We want our own cushion foundation compact for the luxury line: a pocket case with a mirror, a puff and a replaceable foundation refill. Customers pay for the case once and then buy refills, so changing one has to be quick, by hand and without tools. Plan on 300,000 cases a year at about $4.50 each from the factory, complete with puff and one unfilled refill. The collection looks like antique jewellery: gold and ivory, fine beadwork, and a flower emblem with a small stone on the lid.

Each refill holds 15 g of liquid foundation, which mustn't dry out over three months of daily use. Its oils attack some plastics, so check whatever touches it. The puff has to travel in the case without lying in the liquid. Closed, keep it under 90 mm across and 42 mm high including the emblem, and under 100 g filled. I want at least 48 mm of visible mirror.

One finger should open it, but it mustn't open in a bag. The lid should go past 90 degrees, stay where you leave it, and the open case must stand on a table by itself. Assume someone pushes whatever opens it with 30 N or leans on the edge of the fully open lid with 10 N. It lives in handbags and cars, from -10 to 45 °C, and should survive a 1 m drop.

---

**Stacking a dry puff over a wet sponge**

The 15 g of foundation sets the core of the case. I give it an open-cell foam disc of 48 x 12 mm, which is 21.7 cm³. At about 1 g/cm³ the liquid fills some 70% of that. A 44 x 10 mm disc has only 15.2 cm³, so it would be full to the brim and pool at the first press.

The puff is 53 mm across. Beside the sponge it would need 101 mm before any walls, against a limit of 90, so it goes on top. A tray between the two keeps it dry, and that tray can also be the lid that seals the refill. Sealing with the outer lid instead would save a piece, but the puff would then share the wet chamber.

The inner lid has its own hinge, a quarter turn from the main one. At the main hinge it would run into the raised outer lid and cover the mirror. Here it swings 180 degrees and lies flat on the deck.

**Gold within 100 g**

Zinc die castings would feel right. The two outer shells have about 12,000 mm² of skin, so at 0.8 mm they weigh 63 g. Foundation and mirror add 22 g. That leaves 15 g for the refill, deck, lid frame, puff and ornaments, which need about 30 g. I therefore mould the shells in ABS, 2 mm thick in the base and 1.5 mm in the lid, and metallise them under a tinted lacquer. This also suits the price: the beadwork comes straight out of the tool. Only the small flower is cast in zinc and gold plated. The ivory disc is moulded in pearl ABS and needs no coating.

A light base has a drawback. Fully open, the lid's roughly 28 g hangs about 28 mm behind the foot's edge and tips the case with 8 N mm. The base without ballast resists with about 10 N mm, so a nudge would topple it. A half ring of 3 x 6 mm steel opposite the hinge weighs 12 g (π x 27.4 x 18 mm³ at 7.85 g/cm³) and raises this to about 16 N mm. It is rolled from flat wire, zinc plated and held with elastic glue, because steel and ABS shrink differently by about 0.1 mm across the ring from room temperature to -10 °C.

**Keeping 15 g wet**

Everything solid that touches the liquid is PP or foam, since the oils can crack ABS. A rubber gasket would seal easily, but it is one more piece to buy and fit, and it is thrown away with every refill. Instead the cup carries two thin concentric ribs, 0.65 mm thick at their tips. They enter a groove in the inner lid whose 6 degree flanks bend each by 0.15 mm. I hold the sealing diameters to ±0.13 mm in both pieces. In the worst case that takes 0.13 mm off the radius and leaves 0.02 mm of squeeze, which is little. Cup and lid are gated in the middle so that they shrink round.

A tongue on the inner lid snaps under a nib of the cup. When the case is shut, the lid frame stands 0.2 mm above three humps on the tray's rim, so the seal cannot back out.

A PP ring with a 44 mm opening snaps into the cup and pinches the sponge's edge by 0.5 mm. The cup's bead, 58.1 mm across, clicks behind six ribs of the deck, with 0.3 mm of overlap near the refill's hinge and 0.4 mm near its tab. A thumb pushes the spent refill out through a 46 mm hole in the base.

**A latch for a finger, not for a bag**

A friction bump on the lid is cheapest, but one that resists 20 N in a bag also asks 20 N of the user. I separate the two with a sprung button. Its catch reaches 0.8 mm over a bar in the lid's rigid hook, and both holding faces are square, so a pull on the lid doesn't cam them apart. I allow 0.5 mm of scatter between hinge and catch. An overlap of 0.4 mm could vanish; 0.8 mm keeps 0.3.

The coil spring is 3 mm across, of 0.4 mm wire with five active coils, so about 2.6 N/mm. It pushes with 2.5 N at rest. The catch is clear after 0.85 mm, at about 4.7 N. The button then travels on to 1.5 mm, and two 55 degree ramps lift the hook. As it springs back, the catch's slope gets under the bar and leaves the lid about 2 mm ajar for a fingernail. The face stands 0.5 mm proud of the bowl but stays inside the lid's rim.

The closing bar pushes on the catch well above the button's middle, which could jam so short a slide. Two wings therefore carry the button on high rails, 3.5 mm below the catch's holding face.

**A hinge inside the outline**

A knuckle behind the case would give a strong stop, but it would snag and spoil the round shape. I sink it in a notch, on two stainless pins of 1.2 x 12 mm driven in from the sides. Their knurls bite in the base. Their plain shanks turn between three flats in the knuckle, which they crush by 0.05 mm. That friction must exceed the lid's moment, 0.28 N x 35 mm = 10 N mm. I expect 40 N mm new and 20 run in.

The price of the sunken hinge is a short stop. At 105 degrees two heels meet window tops in the notch about 4.4 mm from the pins. 10 N on the lid's edge, 75 mm out, becomes 170 N there and about 90 N on each pin. That is a mean of 29 MPa on the 1.3 x 2.4 mm knurl seats, and more at their inner ends, where the pins tilt. Over the 1.9 mm from mid-knurl to where the knuckle's bore bears, past its lead-in, it bends the pins to about 1,000 MPa, so they are of hard-drawn wire.

**Making and joining**

At this volume all ABS and PP pieces are injection moulded. The base needs side cores for pin holes, button window and heel windows; the lid frame needs them for its bores and the hook's eye. Weld, glue, pin and sliding faces are masked from the coat. The sponge is die-cut and the puff is pressed hot to its round edge. Pins, mirror and stone are bought in stock sizes.

The weight is glued into the base, then the greased button and its spring go in. A thin blade holds the spring back while the deck is laid on; then the deck is welded ultrasonically. The refill is built as a unit of cup, sponge, ring, inner lid and pin, and clicked in; the finished puff goes in its tray. In the lid, the mirror is taped into the dome, the frame welded on over it, and the ornament ring and the disc with its flower glued on top. The two hinge pins go in last.

**Against the brief**

- Size: met, 79.4 mm across (limit 90) and 36.7 mm high over the stone (limit 42).
- Mass: met, 75 g dry and 90 g filled (limit 100).
- Visible mirror: met, 54.6 mm (at least 48).
- Foundation: 15 g fits. Three months without drying is to be tested by weight loss; the 0.02 mm worst-case squeeze is the weak spot. If it leaks, the groove must bend the ribs further.
- Oils: not shown yet. PP, foam and the ABS deck, which fingers can smear, must be soaked in the actual formula.
- Refill change: by hand, no tools. Push-out force is to be set on first samples, since a cup 0.1 mm small on the radius holds much less firmly.
- Puff kept out of the liquid: met, in its own tray.
- Opening angle: met, 105 degrees (over 90).
- Lid stays put: to be tested, new and run in, and after 45 °C, which relaxes the crushed flats. Below 10 N mm they must grip deeper.
- Stands open: met by calculation, about 16 against 8 N mm.
- One-finger opening: release at about 4.7 N by calculation; the full push and the hold in a bag are to be tested. The latch relies on grease: dry, the lid shuts much harder and the button may return only as the lid is lifted. Unless the grease proves lasting, the button needs a self-lubricating plastic.
- 30 N on the button: the refill seat's wall stops it; to be tested.
- 10 N on the open lid: to be tested. The hinge has little in reserve, and much more would strain it. The peak pressure on the knurl seats must first be worked out for ABS at 45 °C; if it is too high, they must be longer, which takes a narrower notch, since the wall thins further out.
- 1 m drop and -10 to 45 °C: to be tested.
- Look: gold, ivory, beadwork, flower and stone are all on the lid.
- $4.50: not costed; pieces, tools and assembly must be priced before release. Moulded shells, a seal without a gasket, an uncoated disc and stock bought parts serve it.

One hazard stays open: the opened inner lid is a long lever. A few newtons on its far edge can lift the refill from its seat, and about 5 N would bend its hinge. The deck must hold the cup more firmly there, and the hinge's pin and lugs must be stronger.

design.py (build123d, millimetres) builds the pieces and their assembly, and ends with product, the parts list, where each made piece names the folder of its shop programs. Its other words: bodies: what moves as one, the first standing still; joins: how the copies of a body hold; joints: a tree, each at 0 in the pose drawn; after: joints that move first; holds_by: the pair that keeps a setting, or hand, or load; loose: taken away before the rest moves; flexible: thin and springy; stops: copies that meet at the end of a range; followers: pushed along until they touch; springs: their two ends; order: each copy with the way it comes from, and how far; show: about six seconds of the product at work; bends: pressed aside as the other moves; in_place: wound, tied or threaded where it sits; limbs: a latch, tab or flap that bends as part of its piece; yearly: how many are made in a year; spec: the ratings, loads, sizes and flows of such a product; tolerances: datums, sizes and fits that matter, by piece. Part 1 of 2:

FILE: design.py
"""Refillable cushion foundation compact. The hinge is at +x, the button at -x, the refill's hinge at +y."""

from math import asin, cos, degrees, radians, sin, sqrt, tan

from build123d import *


DRAFT = 1
SLOPE = tan(radians(DRAFT))
ON_FLOOR = (Align.CENTER, Align.CENTER, Align.MIN)
SEAM_DOWN = (0, 90, 0)  # how the small beads lie

# Base shell and deck
BASE_R, BASE_H, BASE_WALL, BASE_EDGE = 39, 18.5, 2, 1.5
BOWL_R, BOWL_Z = 15.5, 14.2
PUSH_HOLE_R = 23  # a thumb pushes the refill out here
LABEL_R, LABEL_DEPTH = 27.5, 0.3  # a recess inside the foot takes the label and the gate
DECK_R, DECK_T, DECK_PLAY = 37.4, 1.5, 0.1
DECK_Z = BASE_H - DECK_T
LEDGE_R, FLASH_TRAP = 36.2, 0.25  # the deck is welded on this ledge
RIDGE_W, RIDGE_H, DECK_RIDGE_R, DOME_RIDGE_R = 0.5, 0.3, 36.75, 37.6  # energy directors, which melt flat in the ultrasonic welds
SEAT_MOUTH_R, SEAT_R, SEAT_OUT_R, SEAT_Z = 29.4, 29.15, 30.5, 8.5
SEAT_RIB_R, SEAT_RIB_Z, SEAT_RIB_W = 28.75, 10.8, 2.5
SEAT_RIB_ANGLES, TAB_RIB_ANGLES, TAB_RIB_REACH = (45, 135), (230, 250, 290, 310), 0.1  # four reach further, and hold the cup down where its tab is lifted
WEIGHT_R, WEIGHT_T, WEIGHT_H = 27.4, 3, 6  # the metal insert of a luxury case, opposite the hinge

# Main hinge
HINGE_X, HINGE_Z = 35.5, 13.3
NOTCH_X, NOTCH_W, NOTCH_WALL, NOTCH_CORNER = 32.6, 17, 1.8, 0.5
BOSS_X = 33.7
PIN_D, PIN_L, PIN_END, ENTRY_D = 1.2, 12, 13, 2
KNURL_D, KNURL_L, KNURL_Y = 1.3, 2.4, 11  # each pin's knurl bites into the base beside the notch, where the wall round it is as thick as the pin
BORE_D, ENTRY_Y = 1.22, 11.8  # further out, where the bowl thins the wall, the pin's plain end stands clear
BORE_BAND = [-0.03, 0.04]  # on the base's bores, so that the knurls always bite
KNUCKLE_HOLE_D, GRIP_R, GRIP_Y = 1.25, 0.55, 4.5  # its shank turns in the knuckle, between three flats that it crushes to its size
KNUCKLE_DROP, KNUCKLE_W, KNUCKLE_T, KNUCKLE_X = 2.2, 16.7, 5.3, 35.6
KNUCKLE_RISE = 2.4  # its front runs up into the frame's cone, so that it draws from the mould
KNUCKLE_POCKET, KNUCKLE_POCKETS, KNUCKLE_POCKET_Z = 1.9, ((-5.6, 2.4), (0, 5.4), (5.6, 2.4)), -3.4  # middle and length of each
HEEL_Y, HEEL_W, HEEL_L, HEEL_RISE, HEEL_TIP = 5.45, 5.3, 4.8, 1.3, 1.3  # two heels swing into windows in the back of the notch, whose tops stop the lid
WINDOW_W, WINDOW_H = HEEL_W + 0.5, 5.6
GUSSET_ANGLES, GUSSET_T = (-12.5, -6, 6, 12.5), 1.1
LID_OPEN, LID_STOP = 52.5, 105

# Latch: a catch on the sprung button reaches into the eye of the lid's rigid hook
POCKET_X, POCKET_W, POCKET_L, POCKET_LEAD, POCKET_WALL = -36, 8.6, 5.7, 0.5, 1.1
HOOK_X, HOOK_T, HOOK_W, HOOK_Z = -35.6, 1.7, 7.9, 13.8
BAR_Z, BAR_H, HOOK_EYE_W, HOOK_EYE_H = 14.85, 1.5, 5, 2.2  # the bar under its eye, which is well past the catch when the lid's feet land
CATCH_X, CATCH_Z, CATCH_L, CATCH_W, CATCH_TOP = -34.75, 16.7, 1.05, 4.2, 18.3  # it covers 0.8 of the bar
CATCH_SLOPE, RAMP_SLOPE = 60, 55
RAMP_X, RAMP_Z, RAMP_W = -35.5, 13.6, 2.1  # once the catch is clear, two ramps lift the hook by its cheeks
BUTTON_W, BUTTON_Z, BUTTON_H, BUTTON_WALL, BUTTON_PROUD = 13.8, 8.7, 6, 1.2, 0.5  # it stays inside the lid's rim
STROKE, RELEASE, BUTTON_PLAY, JAMB_X, JAMB_T = 1.5, 0.85, 0.15, -34.8, 1.2
RAIL_L, RAIL_T, RAIL_PLAY, RIB_PITCH = 7, 1, 0.1, 10
RAIL_PITCH = BUTTON_W + 2 * (BUTTON_PLAY + JAMB_T) + RAIL_T
WING_W, WING_T, WING_Z, SHOULDER_H = 18.2, 1.2, 13.2, 4  # two wings carry the button close under its catch, so that the closing lid doesn't wedge it
BUTTON_TOP, BUTTON_BACK = BUTTON_Z + BUTTON_H, -SEAT_OUT_R - STROKE
SPRING_D, SPRING_WIRE, SPRING_COILS, SPRING_FREE, SPRING_L = 3, 0.4, 5, 8, 7  # 2.5 N at rest and 6.4 N pressed home
SPRING_X, SPRING_Z = -37.45, 11.5

# Lid: heights count from its underside
LID_GAP = 0.3
FOOT_R, FOOT_ANGLE, FOOT_D = 36, 15, 1.6
LID_Z = BASE_H + LID_GAP
RIM_R, RIM_T, RIM_BEAD_R, RIM_BEAD_D, RIM_BEADS = 39.7, 1.3, 39.1, 1.1, 260
FRAME_R, FRAME_WALL, REGISTER_H = 34.4, 1.2, 0.7  # the frame's cone stands clear of the refill's hinge lugs
SURROUND_R, SURROUND_OUT_R, SURROUND_Z, SURROUND_T = 27.3, 31.3, 7.2, 1
MIRROR_D, MIRROR_T, MIRROR_PLAY = 58, 1, 0.4
DOME_R, DOME_ARC, DOME_ARC_Z, DOME_H, DOME_WALL = 38.5, 10.3, 1.5, 11.1, 1.5
CEILING_Z, RECESS_R, RECESS_Z = 9.5, 30.2, 10.8
CHANNEL_W, CHANNEL_DEPTH = 2.4, 0.4

# Ornaments: beads, rosettes and bezel of the ring; lines, dots and stars of the disc; the flower
BEAD_R, BEAD_Z, BEAD_D, BEADS = 30.9, 11.8, 2.8, 72
ROSETTE_R, ROSETTE_D, ROSETTES = 27.3, 2.5, 42
PETAL_R, PETAL_D, PETALS = 1.45, 1.1, 10
SEED_RS, SEED_D = (25.7, 29), 1.1
BAND_SLOPE = 6
BEZEL_R, BEZEL_W, BEZEL_Z = 23.7, 1.3, 13
DISC_R, DISC_T, CROWN_R, CROWN_Z, FLOWER_Z = 23.6, 1.9, 125, 14.95, 14.7
LINE_RS, LINE_W, LINE_DEPTH = range(9, 20), 0.4, 0.05
DOT_R, DOT_D, DOTS = 22.7, 0.9, 120
STAR_R, STAR_SIZE, STAR_H, STAR_EYE, STARS = 20.7, 3.2, 0.3, 0.9, 8
FLOWER_T, FLOWER_EDGE, FLOWER_LIFT, GRAIN_D = 1.2, 0.3, 0.8, 0.8
# Half of the flower's frame, outside, along its row of grains and inside: the ends and middles of three arcs
FLOWER_OUT = [(-4.9, 0), (-5.9, 3.4), (-3.7, 5.3), (-0.7, 7.4), (2.4, 4.4), (4.3, 3.3), (5.6, 0)]
FLOWER_ROW = [(-4.2, 0.9), (-5.1, 3.2), (-3.2, 4.5), (-0.8, 6.6), (1.8, 3.6), (3.7, 2.7), (4.7, 0)]
FLOWER_IN = [(-3.2, 0), (-4.3, 3), (-2.6, 3.6), (-0.8, 5.8), (1.2, 2.8), (3.1, 2.1), (3.9, 0)]
FLOWER_TIP = [(4.8, -1.5), (6.3, 0), (4.8, 1.5)]  # the point of its middle lobe
# Stem, leaves and petals: middle, angle, length, width, height
FLOWER_HEART = [(-3.1, 0, 0, 4, 1.2, 1.7), (-2.8, 1.1, -8, 3.8, 1.3, 1.5), (-1.2, 2.6, 110, 3.8, 1.6, 1.3), (0.3, 1.1, 65, 2.6, 1.5, 1.6), (0.7, 0, 0, 2.2, 1.4, 1.4)]
STONE_X, STONE_Z, STONE_D, STONE_H = -0.3, 1.6, 2, 0.8
POST_D, POST_L, POST_AT = 1.2, 1.1, [(-3.4, 0), (0, 0)]  # the middle post stops short of the lid shell's gate
FLOWER_FEET = [(-0.8, 6.6), (-0.8, -6.6), (4.7, 0)]

# Refill
PP_WALL = 1.1
CUP_R, CUP_TOP, CUP_SKIRT_Z = 28.6, 14.5, 8.5
CUP_BEAD_R, SNAP_Z = 29.05, 9.8
SPONGE_D, SPONGE_T, SPONGE_PINCH = 48, 12, 0.5  # the ring pinches the sponge's edge
SPONGE_Z = BASE_WALL + PP_WALL
RING_R, RING_IN_R, RING_T, RING_SKIRT = 24.55, 22, 1, 3.4
RING_SNAP, RING_BEAD_Z = 0.25, 0.9  # a bead all round the ring's skirt snaps into a groove of the cup
RING_Z = SPONGE_Z + SPONGE_T - SPONGE_PINCH
# Two thin ribs of the cup, given by their sealing edges, are bent toward each other by the flanks of the inner lid's groove
SEAL_IN_R, SEAL_IN_Z, SEAL_OUT_R, SEAL_OUT_Z = 24.9, 18.5, 27.55, 19.8
SEAL_T, SEAL_FLANK, SEAL_SQUEEZE = 0.65, 6, 0.15
SEAL_BAND = [-0.13, 0.13]  # on the seal's diameters, in cup and inner lid
TRAY_R, TRAY_IN_R, TRAY_Z, TRAY_CORNER = 29, 27.5, 19.2, 4.5
DIMPLE_D, DIMPLE_DEPTH = 1.2, 0.35  # where the tray's central gate is taken off
LIP_R, LIP_Z, LIP_LOW, HUMPS = 30.1, 22.3, 23.6, 3
LIP_HIGH = LID_Z + SURROUND_Z - 0.2  # the shut lid stands just clear of the humps, and keeps the seal from backing out
TONGUE_R, TONGUE_T, TONGUE_ARC, TONGUE_Z, TONGUE_STEP_Z = 27.8, 0.85, 16, 10.3, 19
TONGUE_TIP, TONGUE_LEAD = 0.45, 20  # its tip is bevelled, so that it finds the seat's mouth
NIB_R, NIB_Z, NIB_ARC, EYE_W, EYE_H, EYE_Z = 28.15, 11.8, 8, 4.4, 2, 11.4
FLAP_Y, FLAP_Z, FLAP_W, FLAP_STOP = 31, 19.6, 14, 180  # the inner lid's hinge
LUG_R, LUG_T, FLAP_HOLE_D = 1.8, 2.5, 1.75
FLAP_PIN_D, FLAP_KNURL_D = 1.5, 1.62
KEY_W, KEY_Y = FLAP_W + 1, FLAP_Y + LUG_R + 0.5  # the deck's pocket for the lugs, 0.25 clear at its floor
RELIEF_Y, RELIEF_Z, RELIEF_SLOPE = 24, 2 * FLAP_Z - BASE_H, 60  # the rim is low beside the hinge, so that it opens flat on the deck

# Puff
PUFF_D, PUFF_T, PUFF_TURN = 53, 7, -3
BACKING_T = 0.5
RIBBON_W, RIBBON_T, RIBBON_BEND, RIBBON_SEAM = 11, 0.3, 4.5, 0.7
RIBBON_Y, RIBBON_FOLD = 26.35, 0.35  # its ends are folded round the backing's rim, sewn through, and meet between backing and foam


def corners(section, *points):
    """The corners of a sketch that lie nearest to the points."""
    return [section.vertices().sort_by_distance(point)[0] for point in points]


def ridge(r, z):
    """The corners of an energy director that hangs under a face."""
    return (r - RIDGE_W / 2, z), (r, z - RIDGE_H), (r + RIDGE_W / 2, z)


def heel_windows(depth):
    with BuildPart() as windows:
        with BuildSketch(Plane.YZ.offset(NOTCH_X - NOTCH_WALL - 0.3)):
            with Locations((0, HINGE_Z + HEEL_RISE)), GridLocations(2 * HEEL_Y, 0, 2, 1):
                Rectangle(WINDOW_W, WINDOW_H, align=(Align.CENTER, Align.MAX))
        extrude(amount=depth, taper=-DRAFT)
    return windows.part


def make_base_shell():
    centre = BASE_R - BOWL_R - (DECK_Z - BOWL_Z) * SLOPE
    inner = BOWL_R - BASE_WALL
    with BuildPart() as shell:
        with BuildSketch(Plane.XZ):
            with BuildLine():
                Polyline((BASE_R - BASE_EDGE, BASE_H), (0, BASE_H), (0, 0), foot := (centre + sqrt(BOWL_R**2 - BOWL_Z**2), 0))
                RadiusArc(foot, (centre + BOWL_R, BOWL_Z), -BOWL_R)
                Line((centre + BOWL_R, BOWL_Z), (BASE_R, DECK_Z))
                RadiusArc((BASE_R, DECK_Z), (BASE_R - BASE_EDGE, BASE_H), -BASE_EDGE)
            make_face()
        revolve(axis=Axis.Z)

        with BuildPart(mode=Mode.SUBTRACT):  # the room inside
            with BuildSketch(Plane.XZ):
                with BuildLine():
                    floor = (centre + sqrt(inner**2 - (BOWL_Z - BASE_WALL) ** 2), BASE_WALL)
                    knee = (LEDGE_R - 0.15, BOWL_Z - sqrt(inner**2 - (LEDGE_R - 0.15 - centre) ** 2))
                    Polyline(knee, (LEDGE_R, DECK_Z), (DECK_R + DECK_PLAY, DECK_Z), (DECK_R + DECK_PLAY, BASE_H),
                             (0, BASE_H), (0, 0), (LABEL_R + LABEL_DEPTH, 0), (LABEL_R, LABEL_DEPTH),
                             (PUSH_HOLE_R + 0.4, LABEL_DEPTH), (PUSH_HOLE_R, LABEL_DEPTH + 0.4), (PUSH_HOLE_R, BASE_WALL), floor)
                    RadiusArc(floor, knee, -inner)
                make_face()
            revolve(axis=Axis.Z)
            with BuildSketch(Plane.XY.offset(DECK_Z)):  # walls of the hinge notch and the pins' bosses
                with Locations((NOTCH_X - NOTCH_WALL, 0)):
                    Rectangle(12, NOTCH_W + 2 * NOTCH_WALL, align=(Align.MIN, Align.CENTER))
                with Locations((BOSS_X, 0)):
                    Rectangle(12, 40, align=(Align.MIN, Align.CENTER))
            extrude(amount=-DECK_Z, taper=-DRAFT, mode=Mode.SUBTRACT)
            with BuildSketch(Plane.XY.offset(WING_Z - RAIL_PLAY)):  # rails under the button's wings
                with Locations((JAMB_X, 0)), GridLocations(0, RAIL_PITCH, 1, 2):
                    Rectangle(RAIL_L, RAIL_T)
            extrude(amount=-WING_Z, taper=-DRAFT / 2, mode=Mode.SUBTRACT)
            with Locations((JAMB_X, 0, BUTTON_TOP)), GridLocations(0, BUTTON_W + 2 * BUTTON_PLAY + JAMB_T, 1, 2):  # jambs for its shoulders
                Box(4, JAMB_T, BUTTON_TOP, align=(Align.MAX, Align.CENTER, Align.MAX), mode=Mode.SUBTRACT)
            with Locations((0.3, 0, BASE_WALL)), GridLocations(0, 2 * (WEIGHT_R + 1), 1, 2):  # lugs at the weight's ends
                Box(RAIL_T, WEIGHT_T + 2, 2, align=(Align.MIN, Align.CENTER, Align.MIN), mode=Mode.SUBTRACT)

        with BuildSketch(Plane.XY.offset(DECK_Z)) as notch:
            with Locations((NOTCH_X, 0)):
                RectangleRounded(12, NOTCH_W, NOTCH_CORNER, align=(Align.MIN, Align.CENTER))
        extrude(amount=-DECK_Z, taper=-DRAFT, mode=Mode.SUBTRACT)
        extrude(notch.sketch, amount=DECK_T, mode=Mode.SUBTRACT)
        add(heel_windows(NOTCH_WALL + 1), mode=Mode.SUBTRACT)
        with BuildSketch(Plane.XY.offset(HINGE_Z)):  # the pins' bores, with a cone from each entry hole
            with Locations((HINGE_X, 0)):
                Polygon((0, 0), (BORE_D / 2, 0), (BORE_D / 2, KNURL_Y), (ENTRY_D / 2, ENTRY_Y), (ENTRY_D / 2, BASE_R), (0, BASE_R), align=None)
            mirror(about=Plane.XZ)
        revolve(axis=Axis((HINGE_X, 0, HINGE_Z), (0, 1, 0)), mode=Mode.SUBTRACT)
        with Locations((JAMB_X, 0, BUTTON_Z + BUTTON_H / 2)):  # button window
            Box(6, BUTTON_W + 2 * BUTTON_PLAY, BUTTON_H + 2 * BUTTON_PLAY, align=(Align.MAX, Align.CENTER, Align.CENTER), mode=Mode.SUBTRACT)
    return shell.part


def make_weight():
    with BuildPart() as weight:
        with BuildSketch(Plane.YZ), Locations((WEIGHT_R, WEIGHT_H / 2)):
            Rectangle(WEIGHT_T, WEIGHT_H)
        revolve(axis=Axis.Z, revolution_arc=180)
    return weight.part


def make_deck():
    with BuildPart() as deck:
        with BuildSketch(Plane.XZ) as section:
            Polygon((0, SEAT_Z), (SEAT_OUT_R - 0.6, SEAT_Z), (SEAT_OUT_R - 0.1, SEAT_Z + 1.3), (SEAT_OUT_R, DECK_Z), *ridge(DECK_RIDGE_R, DECK_Z),
                    (DECK_R - FLASH_TRAP, DECK_Z), (DECK_R, DECK_Z + FLASH_TRAP), (DECK_R, BASE_H - 0.2), (DECK_R - 0.2, BASE_H), (0, BASE_H), align=None)
            fillet(corners(section, (SEAT_OUT_R, DECK_Z)), 0.25)
        revolve(axis=Axis.Z)
        with BuildSketch(Plane.XY.offset(DECK_Z)):  # two ribs hold the button down, and two key the deck on the walls of the hinge notch
            with Locations((POCKET_X + 0.5, 0)), GridLocations(0, RIB_PITCH, 1, 2):
                Rectangle(6, RAIL_T, align=(Align.MIN, Align.CENTER))
            with Locations((BOSS_X - 0.5, 0)), GridLocations(0, NOTCH_W + 2 * (NOTCH_WALL + DECK_PLAY) + RAIL_T, 1, 2):
                Rectangle(6, RAIL_T, align=(Align.MAX, Align.CENTER))
        extrude(amount=BUTTON_TOP + BUTTON_PLAY - DECK_Z, taper=DRAFT)
        with BuildSketch(Plane.XY.offset(DECK_Z)):  # walls of the pocket that keys the refill
            Rectangle(KEY_W + 2 * POCKET_WALL, KEY_Y + POCKET_WALL, align=(Align.CENTER, Align.MIN))
        extrude(amount=SEAT_Z - DECK_Z, taper=DRAFT)

        with BuildSketch(Plane.XZ):  # refill seat, drafted both ways from its ribs
            Polygon((0, SEAT_Z), (SEAT_R + 0.05, SEAT_Z), (SEAT_R, SEAT_RIB_Z), (SEAT_MOUTH_R, BASE_H), (0, BASE_H), align=None)
        revolve(axis=Axis.Z, mode=Mode.SUBTRACT)
        with BuildSketch(Plane.XY.offset(BASE_H)):
            Rectangle(KEY_W, KEY_Y, align=(Align.CENTER, Align.MIN))
        extrude(amount=SEAT_Z + POCKET_WALL - BASE_H, taper=DRAFT, mode=Mode.SUBTRACT)
        for angles, reach in ((SEAT_RIB_ANGLES, 0), (TAB_RIB_ANGLES, TAB_RIB_REACH)):  # retaining ribs
            with BuildSketch(*[Plane.XZ.rotated((0, 0, angle)) for angle in angles]):
                Polygon((SEAT_RIB_R - reach, SEAT_RIB_Z + 0.1), (SEAT_RIB_R - reach, SEAT_RIB_Z - 0.25 + 2 * reach),
                        (SEAT_R + 0.15, SEAT_RIB_Z - 1.35), (SEAT_R + 0.15, SEAT_RIB_Z + 2.1), align=None)
            extrude(amount=SEAT_RIB_W / 2, both=True)

        with BuildSketch(Plane.XY.offset(BASE_H)):  # latch pocket
            with Locations((POCKET_X, 0)):
                Rectangle(POCKET_L, POCKET_W, align=(Align.MIN, Align.CENTER))
        extrude(amount=-DECK_T - 0.3, taper=DRAFT, mode=Mode.SUBTRACT)
        chamfer([edge for edge in deck.edges().group_by(Axis.Z)[-1].filter_by(GeomType.LINE) if edge.center().X < POCKET_X + POCKET_L - 1], POCKET_LEAD)
        with BuildSketch(Plane.XY.offset(BASE_H)), Locations((NOTCH_X, 0)):  # hinge notch
            RectangleRounded(12, NOTCH_W + 2 * DECK_PLAY, NOTCH_CORNER, align=(Align.MIN, Align.CENTER))
        extrude(amount=-DECK_T - RIDGE_H, mode=Mode.SUBTRACT)
    return deck.part


def make_button():
    back, post_x = Plane.YZ.offset(BUTTON_BACK), CATCH_X + CATCH_L
    with BuildPart() as button:
        with BuildSketch(back), Locations((0, BUTTON_Z + BUTTON_H / 2)):
            Rectangle(BUTTON_W, BUTTON_H)
        extrude(amount=-10, taper=DRAFT / 2)
        with BuildSketch(Plane.XZ):  # its face follows the bowl
            with Locations((BASE_R - BOWL_R, BOWL_Z)):
                Circle(BOWL_R + BUTTON_PROUD)
        revolve(axis=Axis.Z, mode=Mode.INTERSECT)
        fillet(button.faces().sort_by(Axis.X)[0].edges(), 0.5)
        with BuildSketch(back), Locations((0, WING_Z + WING_T)):  # shoulders behind the jambs, and wings on the rails
            Rectangle(BUTTON_W + 2 * JAMB_T, SHOULDER_H, align=(Align.CENTER, Align.MAX))
            Rectangle(WING_W, WING_T, align=(Align.CENTER, Align.MAX))
        extrude(amount=JAMB_X - BUTTON_BACK)
        with BuildSketch(Plane.XZ):  # catch: square below, with a lead-in above
            nose = CATCH_Z + 0.2
            Polygon((BUTTON_BACK, BUTTON_TOP - 0.5), (BUTTON_BACK, CATCH_TOP), (CATCH_X + (CATCH_TOP - nose) / tan(radians(CATCH_SLOPE)), CATCH_TOP),
                    (CATCH_X, nose), (CATCH_X, CATCH_Z), (post_x, CATCH_Z), (post_x, BUTTON_TOP + 0.5), (post_x - 0.7, BUTTON_TOP - 0.5), align=None)
        extrude(amount=CATCH_W / 2, both=True)
        with BuildSketch(*[Plane.XZ.offset(side * (CATCH_W + RAMP_W) / 2) for side in (1, -1)]):  # two grooves that end in the ramps
            with Locations((RAMP_X, RAMP_Z)):
                Polygon((0, 0), (4, -4 * SLOPE), (4, 2), (-2 / tan(radians(RAMP_SLOPE)), 2), align=None)
        extrude(amount=RAMP_W / 2, both=True, mode=Mode.SUBTRACT)
        with BuildSketch(back):  # the spring's bore, and a hollow on each side of it
            with Locations((0, SPRING_Z)):
                Circle(SPRING_D / 2 + 0.25)
            with Locations((0, BUTTON_Z + BUTTON_WALL)), GridLocations(BUTTON_W - 2 * BUTTON_WALL - 2.8, 0, 2, 1):
                RectangleRounded(2.8, RAMP_Z - BUTTON_Z - 2 * BUTTON_WALL, 0.5, align=(Align.CENTER, Align.MIN))
        extrude(amount=SPRING_X - BUTTON_BACK, taper=DRAFT, mode=Mode.SUBTRACT)
    return button.part


def make_spring():
    with BuildPart() as spring:
        with BuildSketch():
            Circle(SPRING_D / 2)
            Circle(SPRING_D / 2 - SPRING_WIRE, mode=Mode.SUBTRACT)
        extrude(amount=SPRING_L)
    return spring.part

def make_lid_frame():
    def heel_face(z):  # from the pin; it lies level when the lid is wide open
        return (z * cos(radians(LID_STOP)) - HEEL_RISE) / sin(radians(LID_STOP)), z

    register_r, top = DOME_R - DOME_WALL - 0.1, SURROUND_Z + SURROUND_T
    hinge_z, bar_z, tip_z = HINGE_Z - LID_Z, BAR_Z - LID_Z, HOOK_Z - LID_Z
    back = KNUCKLE_X + KNUCKLE_T / 2 - HINGE_X + (hinge_z - KNUCKLE_DROP - RIM_T) * SLOPE
    with BuildPart() as frame:
        with BuildSketch(Plane.XZ) as section:
            Polygon((FRAME_R, 0), (RIM_R, 0), (RIM_R, RIM_T), (register_r, RIM_T), (register_r - 0.1, RIM_T + REGISTER_H),
                    (FRAME_R + FRAME_WALL - 0.7, RIM_T + REGISTER_H), (SURROUND_OUT_R + 0.8, top), (SURROUND_R, top),
                    (SURROUND_R, SURROUND_Z), (SURROUND_OUT_R, SURROUND_Z), align=None)
            fillet(corners(section, (FRAME_R, 0), (RIM_R, 0), (FRAME_R + 0.5, RIM_T + REGISTER_H), (SURROUND_OUT_R, SURROUND_Z)), 0.5)
        revolve(axis=Axis.Z)
        with Locations((0, 0, RIM_T - 0.15)), PolarLocations(RIM_BEAD_R, RIM_BEADS):
            Sphere(RIM_BEAD_D / 2, rotation=SEAM_DOWN)

        with BuildPart() as knuckle:
            with BuildSketch(Plane.XY.offset(RIM_T)):
                with Locations((KNUCKLE_X, 0)):
                    Rectangle(KNUCKLE_T, KNUCKLE_W)
            extrude(amount=hinge_z - KNUCKLE_DROP - RIM_T, taper=DRAFT)
            fillet(knuckle.edges().group_by(Axis.Z)[0].sort_by(Axis.X)[0], KNUCKLE_DROP - 0.3)
            with BuildSketch(Plane.XZ), Locations((KNUCKLE_X - KNUCKLE_T / 2, RIM_T)):  # its root in the cone
                Polygon((0, 0), (1, 0), (-KNUCKLE_RISE * SLOPE, KNUCKLE_RISE), align=None)
            extrude(amount=KNUCKLE_W / 2, both=True)
            with BuildSketch(Plane.XZ.offset(HEEL_Y), Plane.XZ.offset(-HEEL_Y)):  # heels, blended into the knuckle
                with Locations((HINGE_X, hinge_z)):
                    Polygon((-KNUCKLE_DROP, 0), heel_face(-KNUCKLE_DROP - 0.5), heel_face(-HEEL_L), (HEEL_TIP, 0.2 - HEEL_L), (back, -KNUCKLE_DROP), align=None)
            extrude(amount=HEEL_W / 2, both=True)
            for side in (1, -1):  # two blind bores: a lead-in, a plain bearing, then the flats
                bore = Plane((HINGE_X, 0, hinge_z), x_dir=(0, 0, 1), z_dir=(0, side, 0))
                with BuildSketch(bore.offset(GRIP_Y)):
                    Circle(BORE_D / 2)
                    RegularPolygon(GRIP_R, 3, major_radius=False, mode=Mode.INTERSECT)
                extrude(amount=PIN_END - PIN_L - 0.1 - GRIP_Y, mode=Mode.SUBTRACT)
                with Locations(bore.offset(KNUCKLE_W / 2)):
                    CounterSinkHole(KNUCKLE_HOLE_D / 2, KNUCKLE_HOLE_D / 2 + 0.25, KNUCKLE_W / 2 - GRIP_Y, counter_sink_angle=60)

        with BuildSketch(*[Plane.XZ.rotated((0, 0, angle)) for angle in GUSSET_ANGLES]):  # gussets over the knuckle
            Polygon((FRAME_R, RIM_T + 0.5), (register_r - 0.2, RIM_T + 0.5), (register_r - 0.5, 4), (SURROUND_OUT_R + 1, SURROUND_Z), align=None)
        extrude(amount=GUSSET_T / 2, both=True)
        with BuildSketch(Plane.XY.offset(RIM_T + KNUCKLE_RISE)):  # the knuckle is cored from above
            for y, length in KNUCKLE_POCKETS:
                with Locations((HINGE_X, y)):
                    SlotOverall(length, KNUCKLE_POCKET, rotation=90)
        extrude(amount=KNUCKLE_POCKET_Z - RIM_T - KNUCKLE_RISE, taper=DRAFT, mode=Mode.SUBTRACT)

        with BuildPart():  # hook
            with BuildSketch(Plane.XY.offset(RIM_T)), Locations((HOOK_X, 0)):
                Rectangle(HOOK_T, HOOK_W, align=(Align.MIN, Align.CENTER))
            extrude(amount=tip_z - RIM_T, taper=DRAFT)
            with BuildSketch(Plane.XZ):  # its eye, and the bar's lead-in between the cheeks
                with Locations((HOOK_X, bar_z + BAR_H)):
                    Rectangle(3 * HOOK_T, HOOK_EYE_H, align=(Align.CENTER, Align.MIN))
                with Locations((HOOK_X + HOOK_T / 2, bar_z)):
                    Polygon((0, 0), (-1, 0), (-1, -2), (2, -2), (2, 2 * tan(radians(CATCH_SLOPE))), align=None)
            extrude(amount=HOOK_EYE_W / 2, both=True, mode=Mode.SUBTRACT)
            with BuildSketch(Plane.XZ), Locations((HOOK_X + 0.85, tip_z)):  # slopes that the button's ramps meet
                Polygon((0, 0), (-1, tan(radians(RAMP_SLOPE))), (-1, 0), align=None)
            extrude(amount=HOOK_W, both=True, mode=Mode.SUBTRACT)
        with PolarLocations(FOOT_R, 2, 180 - FOOT_ANGLE, 2 * FOOT_ANGLE, endpoint=True):  # feet that land on the deck
            Cylinder(FOOT_D / 2, 2 * LID_GAP)
    return frame.part


def on_crown(r, height=0):
    """The place on the top disc's crown at radius r, square to it."""
    return Pos(0, 0, CROWN_Z - CROWN_R) * Rot(0, degrees(asin(r / CROWN_R)), 0) * Pos(0, 0, CROWN_R + height)


def crown(r, depth=0):
    return r, on_crown(r).position.Z - depth


def make_lid_shell():
    centre, inner, guide = DOME_R - DOME_ARC, DOME_ARC - DOME_WALL, MIRROR_D / 2 + MIRROR_PLAY
    shoulder = (centre + sqrt(DOME_ARC**2 - (DOME_H - DOME_ARC_Z) ** 2), DOME_H)
    ceiling = (centre + sqrt(inner**2 - (CEILING_Z - DOME_ARC_Z) ** 2), CEILING_Z)
    rise = CROWN_Z - DISC_T - DOME_WALL - CEILING_Z
    bed, vault = (crown(0, DISC_T), crown(DISC_R, DISC_T)), ((0, CEILING_Z + rise), (sqrt(rise * (2 * CROWN_R - rise)), CEILING_Z))
    with BuildPart() as shell:
        with BuildSketch(Plane.XZ):
            with BuildLine():
                RadiusArc(*bed, CROWN_R)  # the middle is vaulted: it beds the whole top disc, and stands clear of the mirror
                RadiusArc(*vault, CROWN_R)
                Line(bed[0], vault[0])
                Polyline(bed[1], (BEZEL_R, RECESS_Z), (RECESS_R, RECESS_Z), (RECESS_R, DOME_H), shoulder)
                RadiusArc(shoulder, (DOME_R, DOME_ARC_Z), DOME_ARC)
                Polyline((DOME_R - DOME_WALL, DOME_ARC_Z), (DOME_R - DOME_WALL, RIM_T), *ridge(DOME_RIDGE_R, RIM_T), (DOME_R, RIM_T), (DOME_R, DOME_ARC_Z))
                RadiusArc((DOME_R - DOME_WALL, DOME_ARC_Z), ceiling, -inner)
                Line(ceiling, vault[1])
            make_face()
            with Locations((guide, CEILING_Z)):  # a rim that centres the mirror
                Polygon((0, 0), (0.15, -0.6), (0.65, -0.6), (0.8, 0), align=None)
            with Locations((ROSETTE_R, RECESS_Z)):  # a channel for the ornament ring's glue and gate
                Ellipse(CHANNEL_W / 2, CHANNEL_DEPTH, mode=Mode.SUBTRACT)
        revolve(axis=Axis.Z)
    return shell.part


def band_z(r):
    """Height of the ornament ring's sloping band."""
    return BEAD_Z + 0.1 + (BEAD_R - r) * tan(radians(BAND_SLOPE))


def make_ornament_ring():
    bezel = BEZEL_R + BEZEL_W
    with BuildPart() as rosette:
        with Locations((0, 0, -0.15)):
            Sphere(ROSETTE_D / 2, rotation=SEAM_DOWN)
        with Locations((0, 0, -0.25)), PolarLocations(PETAL_R, PETALS):
            Sphere(PETAL_D / 2, rotation=SEAM_DOWN)
    with BuildPart() as ring:
        with BuildSketch(Plane.XZ):
            with BuildLine():
                Polyline((bezel, BEZEL_Z), (bezel, band_z(bezel)), (BEAD_R, band_z(BEAD_R)), (BEAD_R, RECESS_Z), (BEZEL_R, RECESS_Z), (BEZEL_R, BEZEL_Z))
                SagittaArc((BEZEL_R, BEZEL_Z), (bezel, BEZEL_Z), 0.6)
            make_face()
        revolve(axis=Axis.Z)
        with Locations((0, 0, BEAD_Z)), PolarLocations(BEAD_R, BEADS):
            Sphere(BEAD_D / 2)
        with PolarLocations(ROSETTE_R, ROSETTES, 180 / ROSETTES), Locations(Location((0, 0, band_z(ROSETTE_R)), (0, BAND_SLOPE, 0))):
            add(rosette.part)
        with PolarLocations(0, ROSETTES), Locations(*[(r, 0, band_z(r) - 0.2) for r in SEED_RS]):
            Sphere(SEED_D / 2, rotation=SEAM_DOWN)
        with BuildSketch(Plane.XZ):  # the underside sits in the dome's recess
            Polygon((BEZEL_R, RECESS_Z), (BEZEL_R, 0), (RIM_R, 0), (RIM_R, DOME_H + 0.05), (RECESS_R - 0.1, DOME_H + 0.05), (RECESS_R - 0.1, RECESS_Z), align=None)
        revolve(axis=Axis.Z, mode=Mode.SUBTRACT)
    return ring.part


def make_top_disc():
    with BuildPart() as star:
        with BuildSketch():
            Polygon(*[Vector(STAR_SIZE / (4 if k % 2 else 2), 0).rotate(Axis.Z, 45 * k) for k in range(8)], align=None)
        extrude(amount=STAR_H + 0.1, taper=40)
        with Locations((0, 0, STAR_H + 0.1)):
            Cone(STAR_EYE / 4, STAR_EYE / 2, STAR_H - 0.05, align=(Align.CENTER, Align.CENTER, Align.MAX), mode=Mode.SUBTRACT)
    with BuildPart() as disc:
        with BuildSketch(Plane.XZ):
            with BuildLine():
                for depth in (0, DISC_T):
                    RadiusArc(crown(0, depth), crown(DISC_R, depth), CROWN_R)
                for r in (0, DISC_R):
                    Line(crown(r), crown(r, DISC_T))
            make_face()
            with Locations((0, FLOWER_Z)):  # flat under the flower
                Rectangle(DISC_R, 1, align=Align.MIN, mode=Mode.SUBTRACT)
            with Locations(*[crown(r, LINE_DEPTH) for r in LINE_RS]):  # concentric lines
                Polygon((0, 0), (LINE_W, 2 * LINE_DEPTH), (-LINE_W, 2 * LINE_DEPTH), align=None, mode=Mode.SUBTRACT)
        revolve(axis=Axis.Z)
        with PolarLocations(0, DOTS, 180 / DOTS), Locations(on_crown(DOT_R, -0.3)):
            Sphere(DOT_D / 2, rotation=SEAM_DOWN)
        with PolarLocations(0, STARS), Locations(on_crown(STAR_R, -0.1)):
            add(star.part)
        with Locations(*POST_AT):
            Hole(POST_D / 2 + 0.1)
    return disc.part


def make_flower():
    row = [ThreePointArc(*FLOWER_ROW[k : k + 3]) for k in (0, 2, 4)]
    grains = [arc @ ((k + 0.5) / count) for arc, count in zip(row, (5, 8, 5)) for k in range(count)]
    with BuildPart() as flower:
        for outline, mode in ((FLOWER_OUT, Mode.ADD), (FLOWER_IN, Mode.SUBTRACT)):
            with BuildSketch() as lobes:
                with BuildLine():
                    for k in (0, 2, 4):
                        ThreePointArc(*outline[k : k + 3])
                    mirror(about=Plane.XZ)
                make_face()
                if mode == Mode.ADD:
                    Polygon(*FLOWER_TIP, align=None)
                fillet(lobes.vertices(), FLOWER_EDGE + 0.05)
            extrude(amount=FLOWER_T, mode=mode)
        fillet(flower.edges().group_by(Axis.Z)[-1], FLOWER_EDGE)
        with Locations(*[(at.X, side * at.Y, FLOWER_T - 0.2) for at in grains for side in (1, -1)]):
            Sphere(GRAIN_D / 2, rotation=SEAM_DOWN)
        for x, y, angle, length, width, height in FLOWER_HEART:
            for side in (1, -1) if y else (1,):
                with BuildPart() as petal:
                    with BuildSketch(), Locations((x, side * y)):
                        SlotOverall(length, width, rotation=side * angle)
                    extrude(amount=height)
                    fillet(petal.edges().group_by(Axis.Z)[-1], 0.5)
        with Locations((STONE_X, 0)):  # collet for the stone
            Cylinder(STONE_D / 2 + 0.5, STONE_Z + 0.25, align=ON_FLOOR)
        with Locations((STONE_X, 0, STONE_Z)):
            Cylinder(STONE_D / 2 + 0.05, 1, align=ON_FLOOR, mode=Mode.SUBTRACT)
        with BuildSketch():  # feet that hold it clear of the disc, and two posts
            SlotCenterPoint((Vector(POST_AT[0]) + Vector(POST_AT[1])) / 2, POST_AT[1], POST_D + 1)
            with Locations(*FLOWER_FEET):
                Circle(POST_D / 2)
        extrude(amount=-FLOWER_LIFT, taper=3)
        with Locations((0, 0, -FLOWER_LIFT)), Locations(*POST_AT):
            Cone(POST_D / 2 - 0.05, POST_D / 2, POST_L, align=(Align.CENTER, Align.CENTER, Align.MAX))
    return flower.part


def make_stone():
    with BuildPart() as stone:
        with BuildSketch():
            RegularPolygon(STONE_D / 2, 8)
        extrude(amount=0.3)
        extrude(stone.faces().sort_by(Axis.Z)[-1], amount=STONE_H - 0.3, taper=40)
    return stone.part


def seal_rib(r, top):
    """The corners of a sealing rib, from its outer root; r is the outside of its tip."""
    draft = (top - CUP_TOP) * SLOPE * 0.9
    return (r + draft, CUP_TOP), (r, top), (r - SEAL_T, top), (r - SEAL_T - draft, CUP_TOP)


def ring_bead(r, foot):
    """The corners of the retaining ring's bead and of its groove, from the top down; ramped, so that the groove strips off its core."""
    crest = foot + RING_BEAD_Z
    return (r, crest + 0.55), (r + RING_SNAP, crest + 0.15), (r + RING_SNAP, crest - 0.05), (r - 0.02, crest - 0.65)


def make_refill_cup():
    well, under, skirt = SPONGE_D / 2 + 0.05, CUP_TOP - PP_WALL, CUP_R - PP_WALL
    ledge = RING_Z - RING_SKIRT
    outer_rib, inner_rib = seal_rib(SEAL_OUT_R, SEAL_OUT_Z), seal_rib(SEAL_IN_R + SEAL_T, SEAL_IN_Z)
    edge = outer_rib[0][0] + 0.05
    with BuildPart() as cup:
        with BuildSketch(Plane.XZ) as section:
            Polygon((0, BASE_WALL), (well + PP_WALL, BASE_WALL), (well + PP_WALL + 0.15, ledge - 2), (RING_R + 1.25, ledge - 1), (RING_R + 1.3, under),
                    (skirt, under), (skirt + 0.1, CUP_SKIRT_Z), (CUP_R - 0.1, CUP_SKIRT_Z), (CUP_BEAD_R, SNAP_Z - 0.1), (CUP_BEAD_R, SNAP_Z + 0.1),
                    (CUP_R + 0.05, SNAP_Z + 0.9), (CUP_R - 0.05, CUP_TOP), *outer_rib, *inner_rib,
                    (RING_R + 0.02, under), *ring_bead(RING_R, ledge), (RING_R - 0.03, ledge), (well + 0.15, ledge), (well, SPONGE_Z), (0, SPONGE_Z), align=None)
            fillet(corners(section, (well + PP_WALL, BASE_WALL)), 1.2)
            fillet(corners(section, (well, SPONGE_Z), (RING_R + 1.3, under), (skirt, under), outer_rib[3], inner_rib[0]), 0.4)
        revolve(axis=Axis.Z)
        with BuildSketch(Plane.XZ.rotated((0, 0, -90 - TONGUE_ARC / 2 - 1))):  # a gap in the outer wall for the inner lid's tongue
            Polygon((skirt - 0.5, CUP_SKIRT_Z), (SEAT_OUT_R, CUP_SKIRT_Z), (SEAT_OUT_R, CUP_TOP), outer_rib[0], (edge, under), (skirt - 0.5, under), align=None)
        revolve(axis=Axis.Z, revolution_arc=TONGUE_ARC + 2, mode=Mode.SUBTRACT)
        with BuildSketch(Plane.XZ.rotated((0, 0, -90 - NIB_ARC / 2))):  # the nib that it catches under
            Polygon((well + 1, NIB_Z - 0.5), (NIB_R - 0.5, NIB_Z - 0.5), (NIB_R, NIB_Z), (NIB_R, NIB_Z + 0.2), (edge, under), (well + 1, under), align=None)
        revolve(axis=Axis.Z, revolution_arc=NIB_ARC)
        with BuildPart():  # hinge lugs
            with BuildSketch(Plane.YZ):
                with Locations((FLAP_Y, FLAP_Z)):
                    Circle(LUG_R)
                Polygon((skirt - 1, SNAP_Z), (FLAP_Y + LUG_R + 0.1, SNAP_Z), (FLAP_Y + LUG_R, FLAP_Z), (FLAP_Y - LUG_R, FLAP_Z), (FLAP_Y - LUG_R - 0.1, CUP_TOP), (skirt - 1, CUP_TOP), align=None)
                with Locations((FLAP_Y, FLAP_Z)):
                    Circle(FLAP_PIN_D / 2, mode=Mode.SUBTRACT)
            extrude(amount=FLAP_W, both=True)
            with BuildSketch(Plane.XY.offset(SNAP_Z)):
                with Locations((0, FLAP_Y)), GridLocations(FLAP_W - LUG_T, 0, 2, 1):
                    Rectangle(LUG_T + 0.2, 14)
            extrude(amount=FLAP_Z, taper=0.6, mode=Mode.INTERSECT)
            Cylinder(CUP_R - 0.5, 2 * CUP_TOP + 2, mode=Mode.SUBTRACT)
    return cup.part


def rim_relief():
    """All that lies above the inner lid's low rim beside its hinge."""
    with BuildPart() as relief:
        with BuildSketch(Plane.YZ), Locations((RELIEF_Y, RELIEF_Z)):
            Polygon((0, 0), (50, 0), (50, 10), (-10 / tan(radians(RELIEF_SLOPE)), 10), align=None)
        extrude(amount=50, both=True)
    return relief.part


def make_inner_lid():
    foot, wall_top, corner = TRAY_Z - PP_WALL, LIP_Z + 0.4, TRAY_IN_R - 0.1 - TRAY_CORNER
    plug, socket, flank = SEAL_IN_R + SEAL_SQUEEZE, SEAL_OUT_R - SEAL_SQUEEZE, tan(radians(SEAL_FLANK))
    groove = [(plug - 0.5, SEAL_IN_Z - 1.3), (plug - 0.9 * flank, SEAL_IN_Z - 0.9), (plug + 0.2 * flank, SEAL_IN_Z + 0.2), (plug + 0.8, SEAL_IN_Z + 0.2),
              (socket - 0.7, SEAL_OUT_Z), (socket, SEAL_OUT_Z), (socket + flank, SEAL_OUT_Z - 1), (socket + 0.5, foot)]
    with BuildPart() as wave:  # one hump of the rolling lip, which is also the finger tab
        for k in range(13):
            top = LIP_LOW + (LIP_HIGH - LIP_LOW) * sin(radians(15 * k)) ** 2
            nose = LIP_Z + 0.7
            with BuildSketch(Plane.XZ.rotated((0, 0, 30 * k / HUMPS))):
                with BuildLine():
                    Polyline((TRAY_IN_R + 0.08, top - 0.4), (TRAY_IN_R, LIP_Z - 0.1), (LIP_R - 0.4, LIP_Z), (LIP_R, LIP_Z + 0.3), (LIP_R, nose))
                    Bezier((LIP_R, nose), (LIP_R - 0.1, (nose + top) / 2), (TRAY_IN_R + 1.3, top), (TRAY_IN_R + 0.5, top))
                    TangentArc((TRAY_IN_R + 0.5, top), (TRAY_IN_R + 0.08, top - 0.4), tangent=(-1, 0))
                make_face()
        loft()
    with BuildPart() as lid:
        with BuildSketch(Plane.XZ):
            with BuildLine():
                start = (corner + sqrt(TRAY_CORNER**2 - (TRAY_Z + TRAY_CORNER - wall_top) ** 2), wall_top)
                Polyline((corner, TRAY_Z), (DIMPLE_D / 2, TRAY_Z), (0, TRAY_Z - DIMPLE_DEPTH), (0, foot), (plug - 1.35, foot), (plug - 1.3, SEAL_IN_Z - 1.3),
                         *groove, (TRAY_R - 0.08, foot), (TRAY_R, wall_top), start)
                RadiusArc(start, (corner, TRAY_Z), TRAY_CORNER)
            make_face()
        revolve(axis=Axis.Z)
        with PolarLocations(0, HUMPS, 90):
            add(wave.part)
        add(rim_relief(), mode=Mode.SUBTRACT)
        with BuildSketch(Plane.XZ.rotated((0, 0, -90 - TONGUE_ARC / 2))):  # the catch's tongue, set back from the wall
            Polygon((TONGUE_R + TONGUE_T, foot), (LIP_R, foot), (LIP_R, TONGUE_STEP_Z), (TONGUE_R + TONGUE_T + 0.02, TONGUE_STEP_Z), align=None)
        revolve(axis=Axis.Z, revolution_arc=TONGUE_ARC, mode=Mode.SUBTRACT)
        with BuildSketch(Plane.XY.offset(BASE_H)):  # its eye snaps over the cup's nib
            Circle(TONGUE_R + TONGUE_T)
            Circle(TONGUE_R - 0.07, mode=Mode.SUBTRACT)
            Rectangle(2 * TONGUE_R * sin(radians(TONGUE_ARC / 2)), TRAY_R, align=(Align.CENTER, Align.MAX), mode=Mode.INTERSECT)
        extrude(amount=TONGUE_Z - BASE_H, taper=0.6)
        with BuildSketch(Plane.XZ), Locations((TONGUE_R + TONGUE_TIP, TONGUE_Z)):  # its lead-in
            Polygon((0, 0), (1, 0), (1, 1 / tan(radians(TONGUE_LEAD))), align=None)
        revolve(axis=Axis.Z, mode=Mode.SUBTRACT)
        with Locations((0, -TONGUE_R, EYE_Z)):
            Box(EYE_W, 4, EYE_H, align=ON_FLOOR, mode=Mode.SUBTRACT)
        with BuildSketch(Plane.YZ):  # knuckle
            with Locations((FLAP_Y, FLAP_Z)):
                Circle(LUG_R)
                Rectangle(FLAP_Y - TRAY_R + 1, 2 * (RELIEF_Z - FLAP_Z), align=(Align.MAX, Align.CENTER))
                Circle(FLAP_HOLE_D / 2, mode=Mode.SUBTRACT)
        extrude(amount=FLAP_W / 2 - LUG_T - 0.15, both=True)
    return lid.part


def make_retaining_ring():
    neck = RING_R - 0.02
    with BuildPart() as ring:
        with BuildSketch(Plane.XZ) as section:
            Polygon((neck - 0.1, RING_T), *ring_bead(neck, -RING_SKIRT), (neck - 0.1, -RING_SKIRT), (neck - 0.55, -RING_SKIRT), (neck - 0.85, RING_BEAD_Z - RING_SKIRT),
                    (neck - 1.05, 0), (RING_IN_R, 0), (RING_IN_R, RING_T), align=None)
            fillet(corners(section, (RING_IN_R, RING_T), (RING_IN_R, 0), (neck - 1, 0), (neck, RING_T)), 0.4)
        revolve(axis=Axis.Z)
    return ring.part

def make_sponge():
    with BuildPart() as sponge:
        Cylinder(SPONGE_D / 2, SPONGE_T, align=ON_FLOOR)
    return sponge.part


def make_puff():
    with BuildPart() as puff:
        with BuildSketch(Plane.XZ):
            with Locations((0, (PUFF_T - BACKING_T) / 2)):
                SlotOverall(PUFF_D - 2 * BACKING_T, PUFF_T - BACKING_T)
            split(bisect_by=Plane.YZ)
        revolve(axis=Axis.Z)
    return puff.part


def make_puff_backing():
    with BuildPart() as backing:
        with BuildSketch(Plane.XZ):
            SlotOverall(PUFF_D, PUFF_T + BACKING_T)
            SlotOverall(PUFF_D - 2 * BACKING_T, PUFF_T - BACKING_T, mode=Mode.SUBTRACT)
            Rectangle(PUFF_D, PUFF_T, align=Align.MIN, mode=Mode.INTERSECT)
        revolve(axis=Axis.Z)
    return backing.part


def ribbon_loop(grow):
    """The inside of the ribbon's loop, grown by so much: over the top, round the backing's rim and back underneath."""
    under = (PUFF_T - BACKING_T) / 2
    with BuildSketch(Plane.YZ) as loop:
        with BuildLine():
            leg = Line((RIBBON_Y + grow, 0), (RIBBON_Y + grow, RIBBON_SEAM))
            over = JernArc(leg @ 1, leg % 1, RIBBON_BEND + grow, 90)
            fold = JernArc(leg @ 0, (0, -1), RIBBON_FOLD + grow, -180)
            tuck = JernArc(fold @ 1, fold % 1, under - grow, 90)
            for arc in (over, tuck):
                Line(arc @ 1, (0, (arc @ 1).Y))
            mirror(about=Plane.YZ)
        make_face()
    return loop.sketch


def make_ribbon():
    with BuildPart() as ribbon:
        extrude(ribbon_loop(RIBBON_T), RIBBON_W / 2, both=True)
        extrude(ribbon_loop(0), RIBBON_W / 2, both=True, mode=Mode.SUBTRACT)
    return ribbon.part


def make_mirror():
    with BuildPart() as glass:
        Cylinder(MIRROR_D / 2, MIRROR_T, align=ON_FLOOR)
    return glass.part


def make_pin(d, length, knurl_d, knurl_l, plain_end=0):  # the knurl is drawn plain, at its crests
    with BuildPart() as pin:
        Cylinder(d / 2, length, align=ON_FLOOR)
        chamfer(pin.edges().sort_by(Axis.Z)[-1], 0.2)
        with Locations((0, 0, plain_end)):
            Cylinder(knurl_d / 2, knurl_l, align=ON_FLOOR)
    return pin.part


LID = Pos(HINGE_X, 0, HINGE_Z) * Rot(0, LID_OPEN, 0) * Pos(-HINGE_X, 0, LID_Z - HINGE_Z)
PUFF_SEAM = Pos(0, 0, TRAY_Z + (PUFF_T - BACKING_T) / 2) * Rot(0, 0, PUFF_TURN)

if __name__ == "__main__":
    pin = make_pin(PIN_D, PIN_L, KNURL_D, KNURL_L, PIN_END - KNURL_Y)
    assembly = Compound(children=[
        Location() * make_base_shell(),  # Base shell-1
        Pos(0, 0, BASE_WALL) * make_weight(),  # Weight-1
        Location() * make_deck(),  # Deck-1
        Location() * make_button(),  # Button-1
        Location((SPRING_X, 0, SPRING_Z), (0, 90, 0)) * make_spring(),  # Spring-1
        LID * make_lid_frame(),  # Lid frame-1
        LID * make_lid_shell(),  # Lid shell-1
        LID * Pos(0, 0, CEILING_Z - MIRROR_T) * make_mirror(),  # Mirror-1
        LID * make_ornament_ring(),  # Ornament ring-1
        LID * make_top_disc(),  # Top disc-1
        LID * Pos(0, 0, FLOWER_Z + FLOWER_LIFT) * make_flower(),  # Flower-1
        LID * Pos(STONE_X, 0, FLOWER_Z + FLOWER_LIFT + STONE_Z) * make_stone(),  # Stone-1
        *[Location((HINGE_X, side * PIN_END, HINGE_Z), (side * 90, 0, 0)) * pin for side in (-1, 1)],  # Hinge pin
        Location() * make_refill_cup(),  # Refill cup-1
        Pos(0, 0, SPONGE_Z) * make_sponge(),  # Sponge-1
        Pos(0, 0, RING_Z) * make_retaining_ring(),  # Retaining ring-1
        Location() * make_inner_lid(),  # Inner lid-1
        Location((-FLAP_W / 2, FLAP_Y, FLAP_Z), (0, 90, 0)) * make_pin(FLAP_PIN_D, FLAP_W, FLAP_KNURL_D, LUG_T),  # Refill pin-1
        Pos(0, 0, TRAY_Z) * make_puff(),  # Puff-1
        PUFF_SEAM * make_puff_backing(),  # Puff backing-1
        PUFF_SEAM * make_ribbon(),  # Ribbon-1
    ])

UP = [0, 0, 1]
LID_UP = [sin(radians(LID_OPEN)), 0, cos(radians(LID_OPEN))]
LID_DOWN = [-v for v in LID_UP]
SHUT, WIDE = -LID_OPEN, LID_STOP - LID_OPEN
LIFTED, AJAR = SHUT + 0.7, SHUT + 1.9
PUFF_LIFT = 70
GOLD, CREAM = "#e8d8a0 gold", "#f1ead8 plastic"
STAINLESS = {"material": "stainless steel 304", "finish": "stainless steel"}

product = {
    "name": "Cushion foundation compact",
    "yearly": 300000,
    "pieces": {
        "Base shell": {"folder": "base_shell", "material": "ABS", "finish": GOLD},
        "Weight": {"folder": "weight", "material": "mild steel S235", "finish": "zinc steel"},
        "Deck": {"folder": "deck", "material": "ABS", "finish": GOLD},
        "Button": {"folder": "button", "material": "ABS", "finish": GOLD},
        "Spring": {"folder": "spring", **STAINLESS},
        "Lid frame": {"folder": "lid_frame", "material": "ABS", "finish": GOLD},
        "Lid shell": {"folder": "lid_shell", "material": "ABS", "finish": GOLD},
        "Ornament ring": {"folder": "ornament_ring", "material": "ABS", "finish": GOLD},
        "Top disc": {"folder": "top_disc", "material": "ABS", "finish": "#e6dfcf plastic"},
        "Flower": {"folder": "flower", "material": "zinc", "finish": GOLD},
        "Refill cup": {"folder": "refill_cup", "material": "PP", "finish": CREAM},  # a closure grade with a slip agent, as the inner lid
        "Inner lid": {"folder": "inner_lid", "material": "PP", "finish": CREAM},
        "Retaining ring": {"folder": "retaining_ring", "material": "PP", "finish": CREAM},
        "Sponge": {"folder": "sponge", "material": "foam", "finish": "#d2a679 foam"},  # open-cell polyether; its 15 g of foundation and the peel film are left out
        "Puff": {"folder": "puff", "material": "foam", "finish": "#e6c08c foam"},
        "Puff backing": {"folder": "puff_backing", "material": "leather", "finish": "#f6f4f0 leather"},  # PU leather
        "Ribbon": {"folder": "ribbon", "material": "fabric", "finish": "#c9ab80 fabric", "flexible": True},
        "Mirror": {"bought": "mirror glass 58 x 1, self-adhesive", "material": "glass", "finish": "chrome", "grams": 6.6},
        "Stone": {"bought": "flat-back glass rhinestone 2 mm", "material": "glass", "finish": "clear", "grams": 0.01},
        "Hinge pin": {"bought": f"knurled hinge pin {PIN_D} x {PIN_L}", **STAINLESS},  # of hard-drawn wire
        "Refill pin": {"bought": f"knurled hinge pin {FLAP_PIN_D} x {FLAP_W}", **STAINLESS},
    },
    "bodies": {
        "base": ["Base shell-1", "Weight-1", "Deck-1", "Spring-1", "Hinge pin-1", "Hinge pin-2", "Refill cup-1", "Sponge-1", "Retaining ring-1", "Refill pin-1"],
        "lid": ["Lid frame-1", "Lid shell-1", "Mirror-1", "Ornament ring-1", "Top disc-1", "Flower-1", "Stone-1"],
        "button": ["Button-1"],
        "inner lid": ["Inner lid-1"],
        "puff": ["Puff-1", "Puff backing-1", "Ribbon-1"],
    },
    "joins": [
        ["Weight-1", "Base shell-1", "glue"],  # an elastic glue, since steel and ABS grow unlike
        ["Deck-1", "Base shell-1", "weld"],  # ultrasonic, as the lid's; each ridge is drawn as moulded, in the face that it melts into
        ["Hinge pin-1", "Base shell-1", "press"],
        ["Hinge pin-2", "Base shell-1", "press"],
        ["Lid frame-1", "Lid shell-1", "weld"],
        ["Mirror-1", "Lid shell-1", "glue"],  # on its own adhesive tape, which is not drawn
        ["Ornament ring-1", "Lid shell-1", "glue"],
        ["Top disc-1", "Lid shell-1", "glue"],  # over its whole back
        ["Flower-1", "Top disc-1", "glue"],
        ["Stone-1", "Flower-1", "glue"],
        ["Refill cup-1", "Deck-1", "snap"],  # ramped both ways: the user pushes a spent refill out from below, which has no joint here
        ["Retaining ring-1", "Refill cup-1", "snap"],
        ["Refill pin-1", "Refill cup-1", "press"],
        ["Puff backing-1", "Puff-1", "glue"],
        ["Ribbon-1", "Puff backing-1", "sew"],
    ],
    "joints": [
        {"name": "lid", "type": "hinge", "on": "base", "moves": "lid", "at": [HINGE_X, 0, HINGE_Z], "axis": [0, 1, 0], "range": [SHUT, WIDE],
         "after": {"button": RELEASE}, "holds_by": ["Hinge pin-1", "Lid frame-1"]},  # both pins rub, greased; shut, the button's catch locks it
        {"name": "button", "type": "slide", "on": "base", "moves": "button", "at": [-BASE_R, 0, BUTTON_Z + BUTTON_H / 2], "axis": [1, 0, 0], "range": [0, STROKE],
         "holds_by": ["Spring-1", "Button-1"]},  # greased, as the hinge pins
        {"name": "inner lid", "type": "hinge", "on": "base", "moves": "inner lid", "at": [0, FLAP_Y, FLAP_Z], "axis": [-1, 0, 0], "range": [0, FLAP_STOP],
         "after": {"lid": WIDE, "puff": PUFF_LIFT}, "holds_by": ["Inner lid-1", "Refill cup-1"]},  # shut, its tongue and the seal hold it; open, it swings free
        {"name": "puff", "type": "slide", "on": "base", "moves": "puff", "at": [0, 0, TRAY_Z], "axis": UP, "range": [0, PUFF_LIFT], "loose": True,
         "after": {"lid": WIDE}},  # in use a finger presses it on down into the sponge
    ],
    "limbs": [
        {"name": "tongue", "of": "Inner lid-1", "box": [[-EYE_W, -LIP_R, TONGUE_Z - 1], [EYE_W, 1 - TONGUE_R, TRAY_Z - PP_WALL - 0.2]],
         "at": [0, -TONGUE_R - TONGUE_T / 2, TRAY_Z - PP_WALL - 0.2], "axis": [-1, 0, 0], "range": [0, 4]},
    ],
    "followers": [{"joint": "tongue", "between": ["tongue", "Refill cup-1"], "toward": -1}],
    "springs": [{"copy": "Spring-1", "from": ["base", [SPRING_X + SPRING_L, 0, SPRING_Z]], "to": ["button", [SPRING_X, 0, SPRING_Z]]}],
    "bends": [["Ribbon-1", "Mirror-1"]],
    "stops": [
        {"joint": "lid", "at": SHUT, "between": ["Lid frame-1", "Deck-1"]},
        {"joint": "lid", "at": WIDE, "between": ["Lid frame-1", "Base shell-1"]},
        {"joint": "button", "at": 0, "between": ["Button-1", "Base shell-1"]},
        {"joint": "button", "at": STROKE, "between": ["Button-1", "Deck-1"]},
        {"joint": "inner lid", "at": 0, "between": ["Inner lid-1", "Refill cup-1"]},
        {"joint": "inner lid", "at": FLAP_STOP, "between": ["Inner lid-1", "Deck-1"]},
    ],
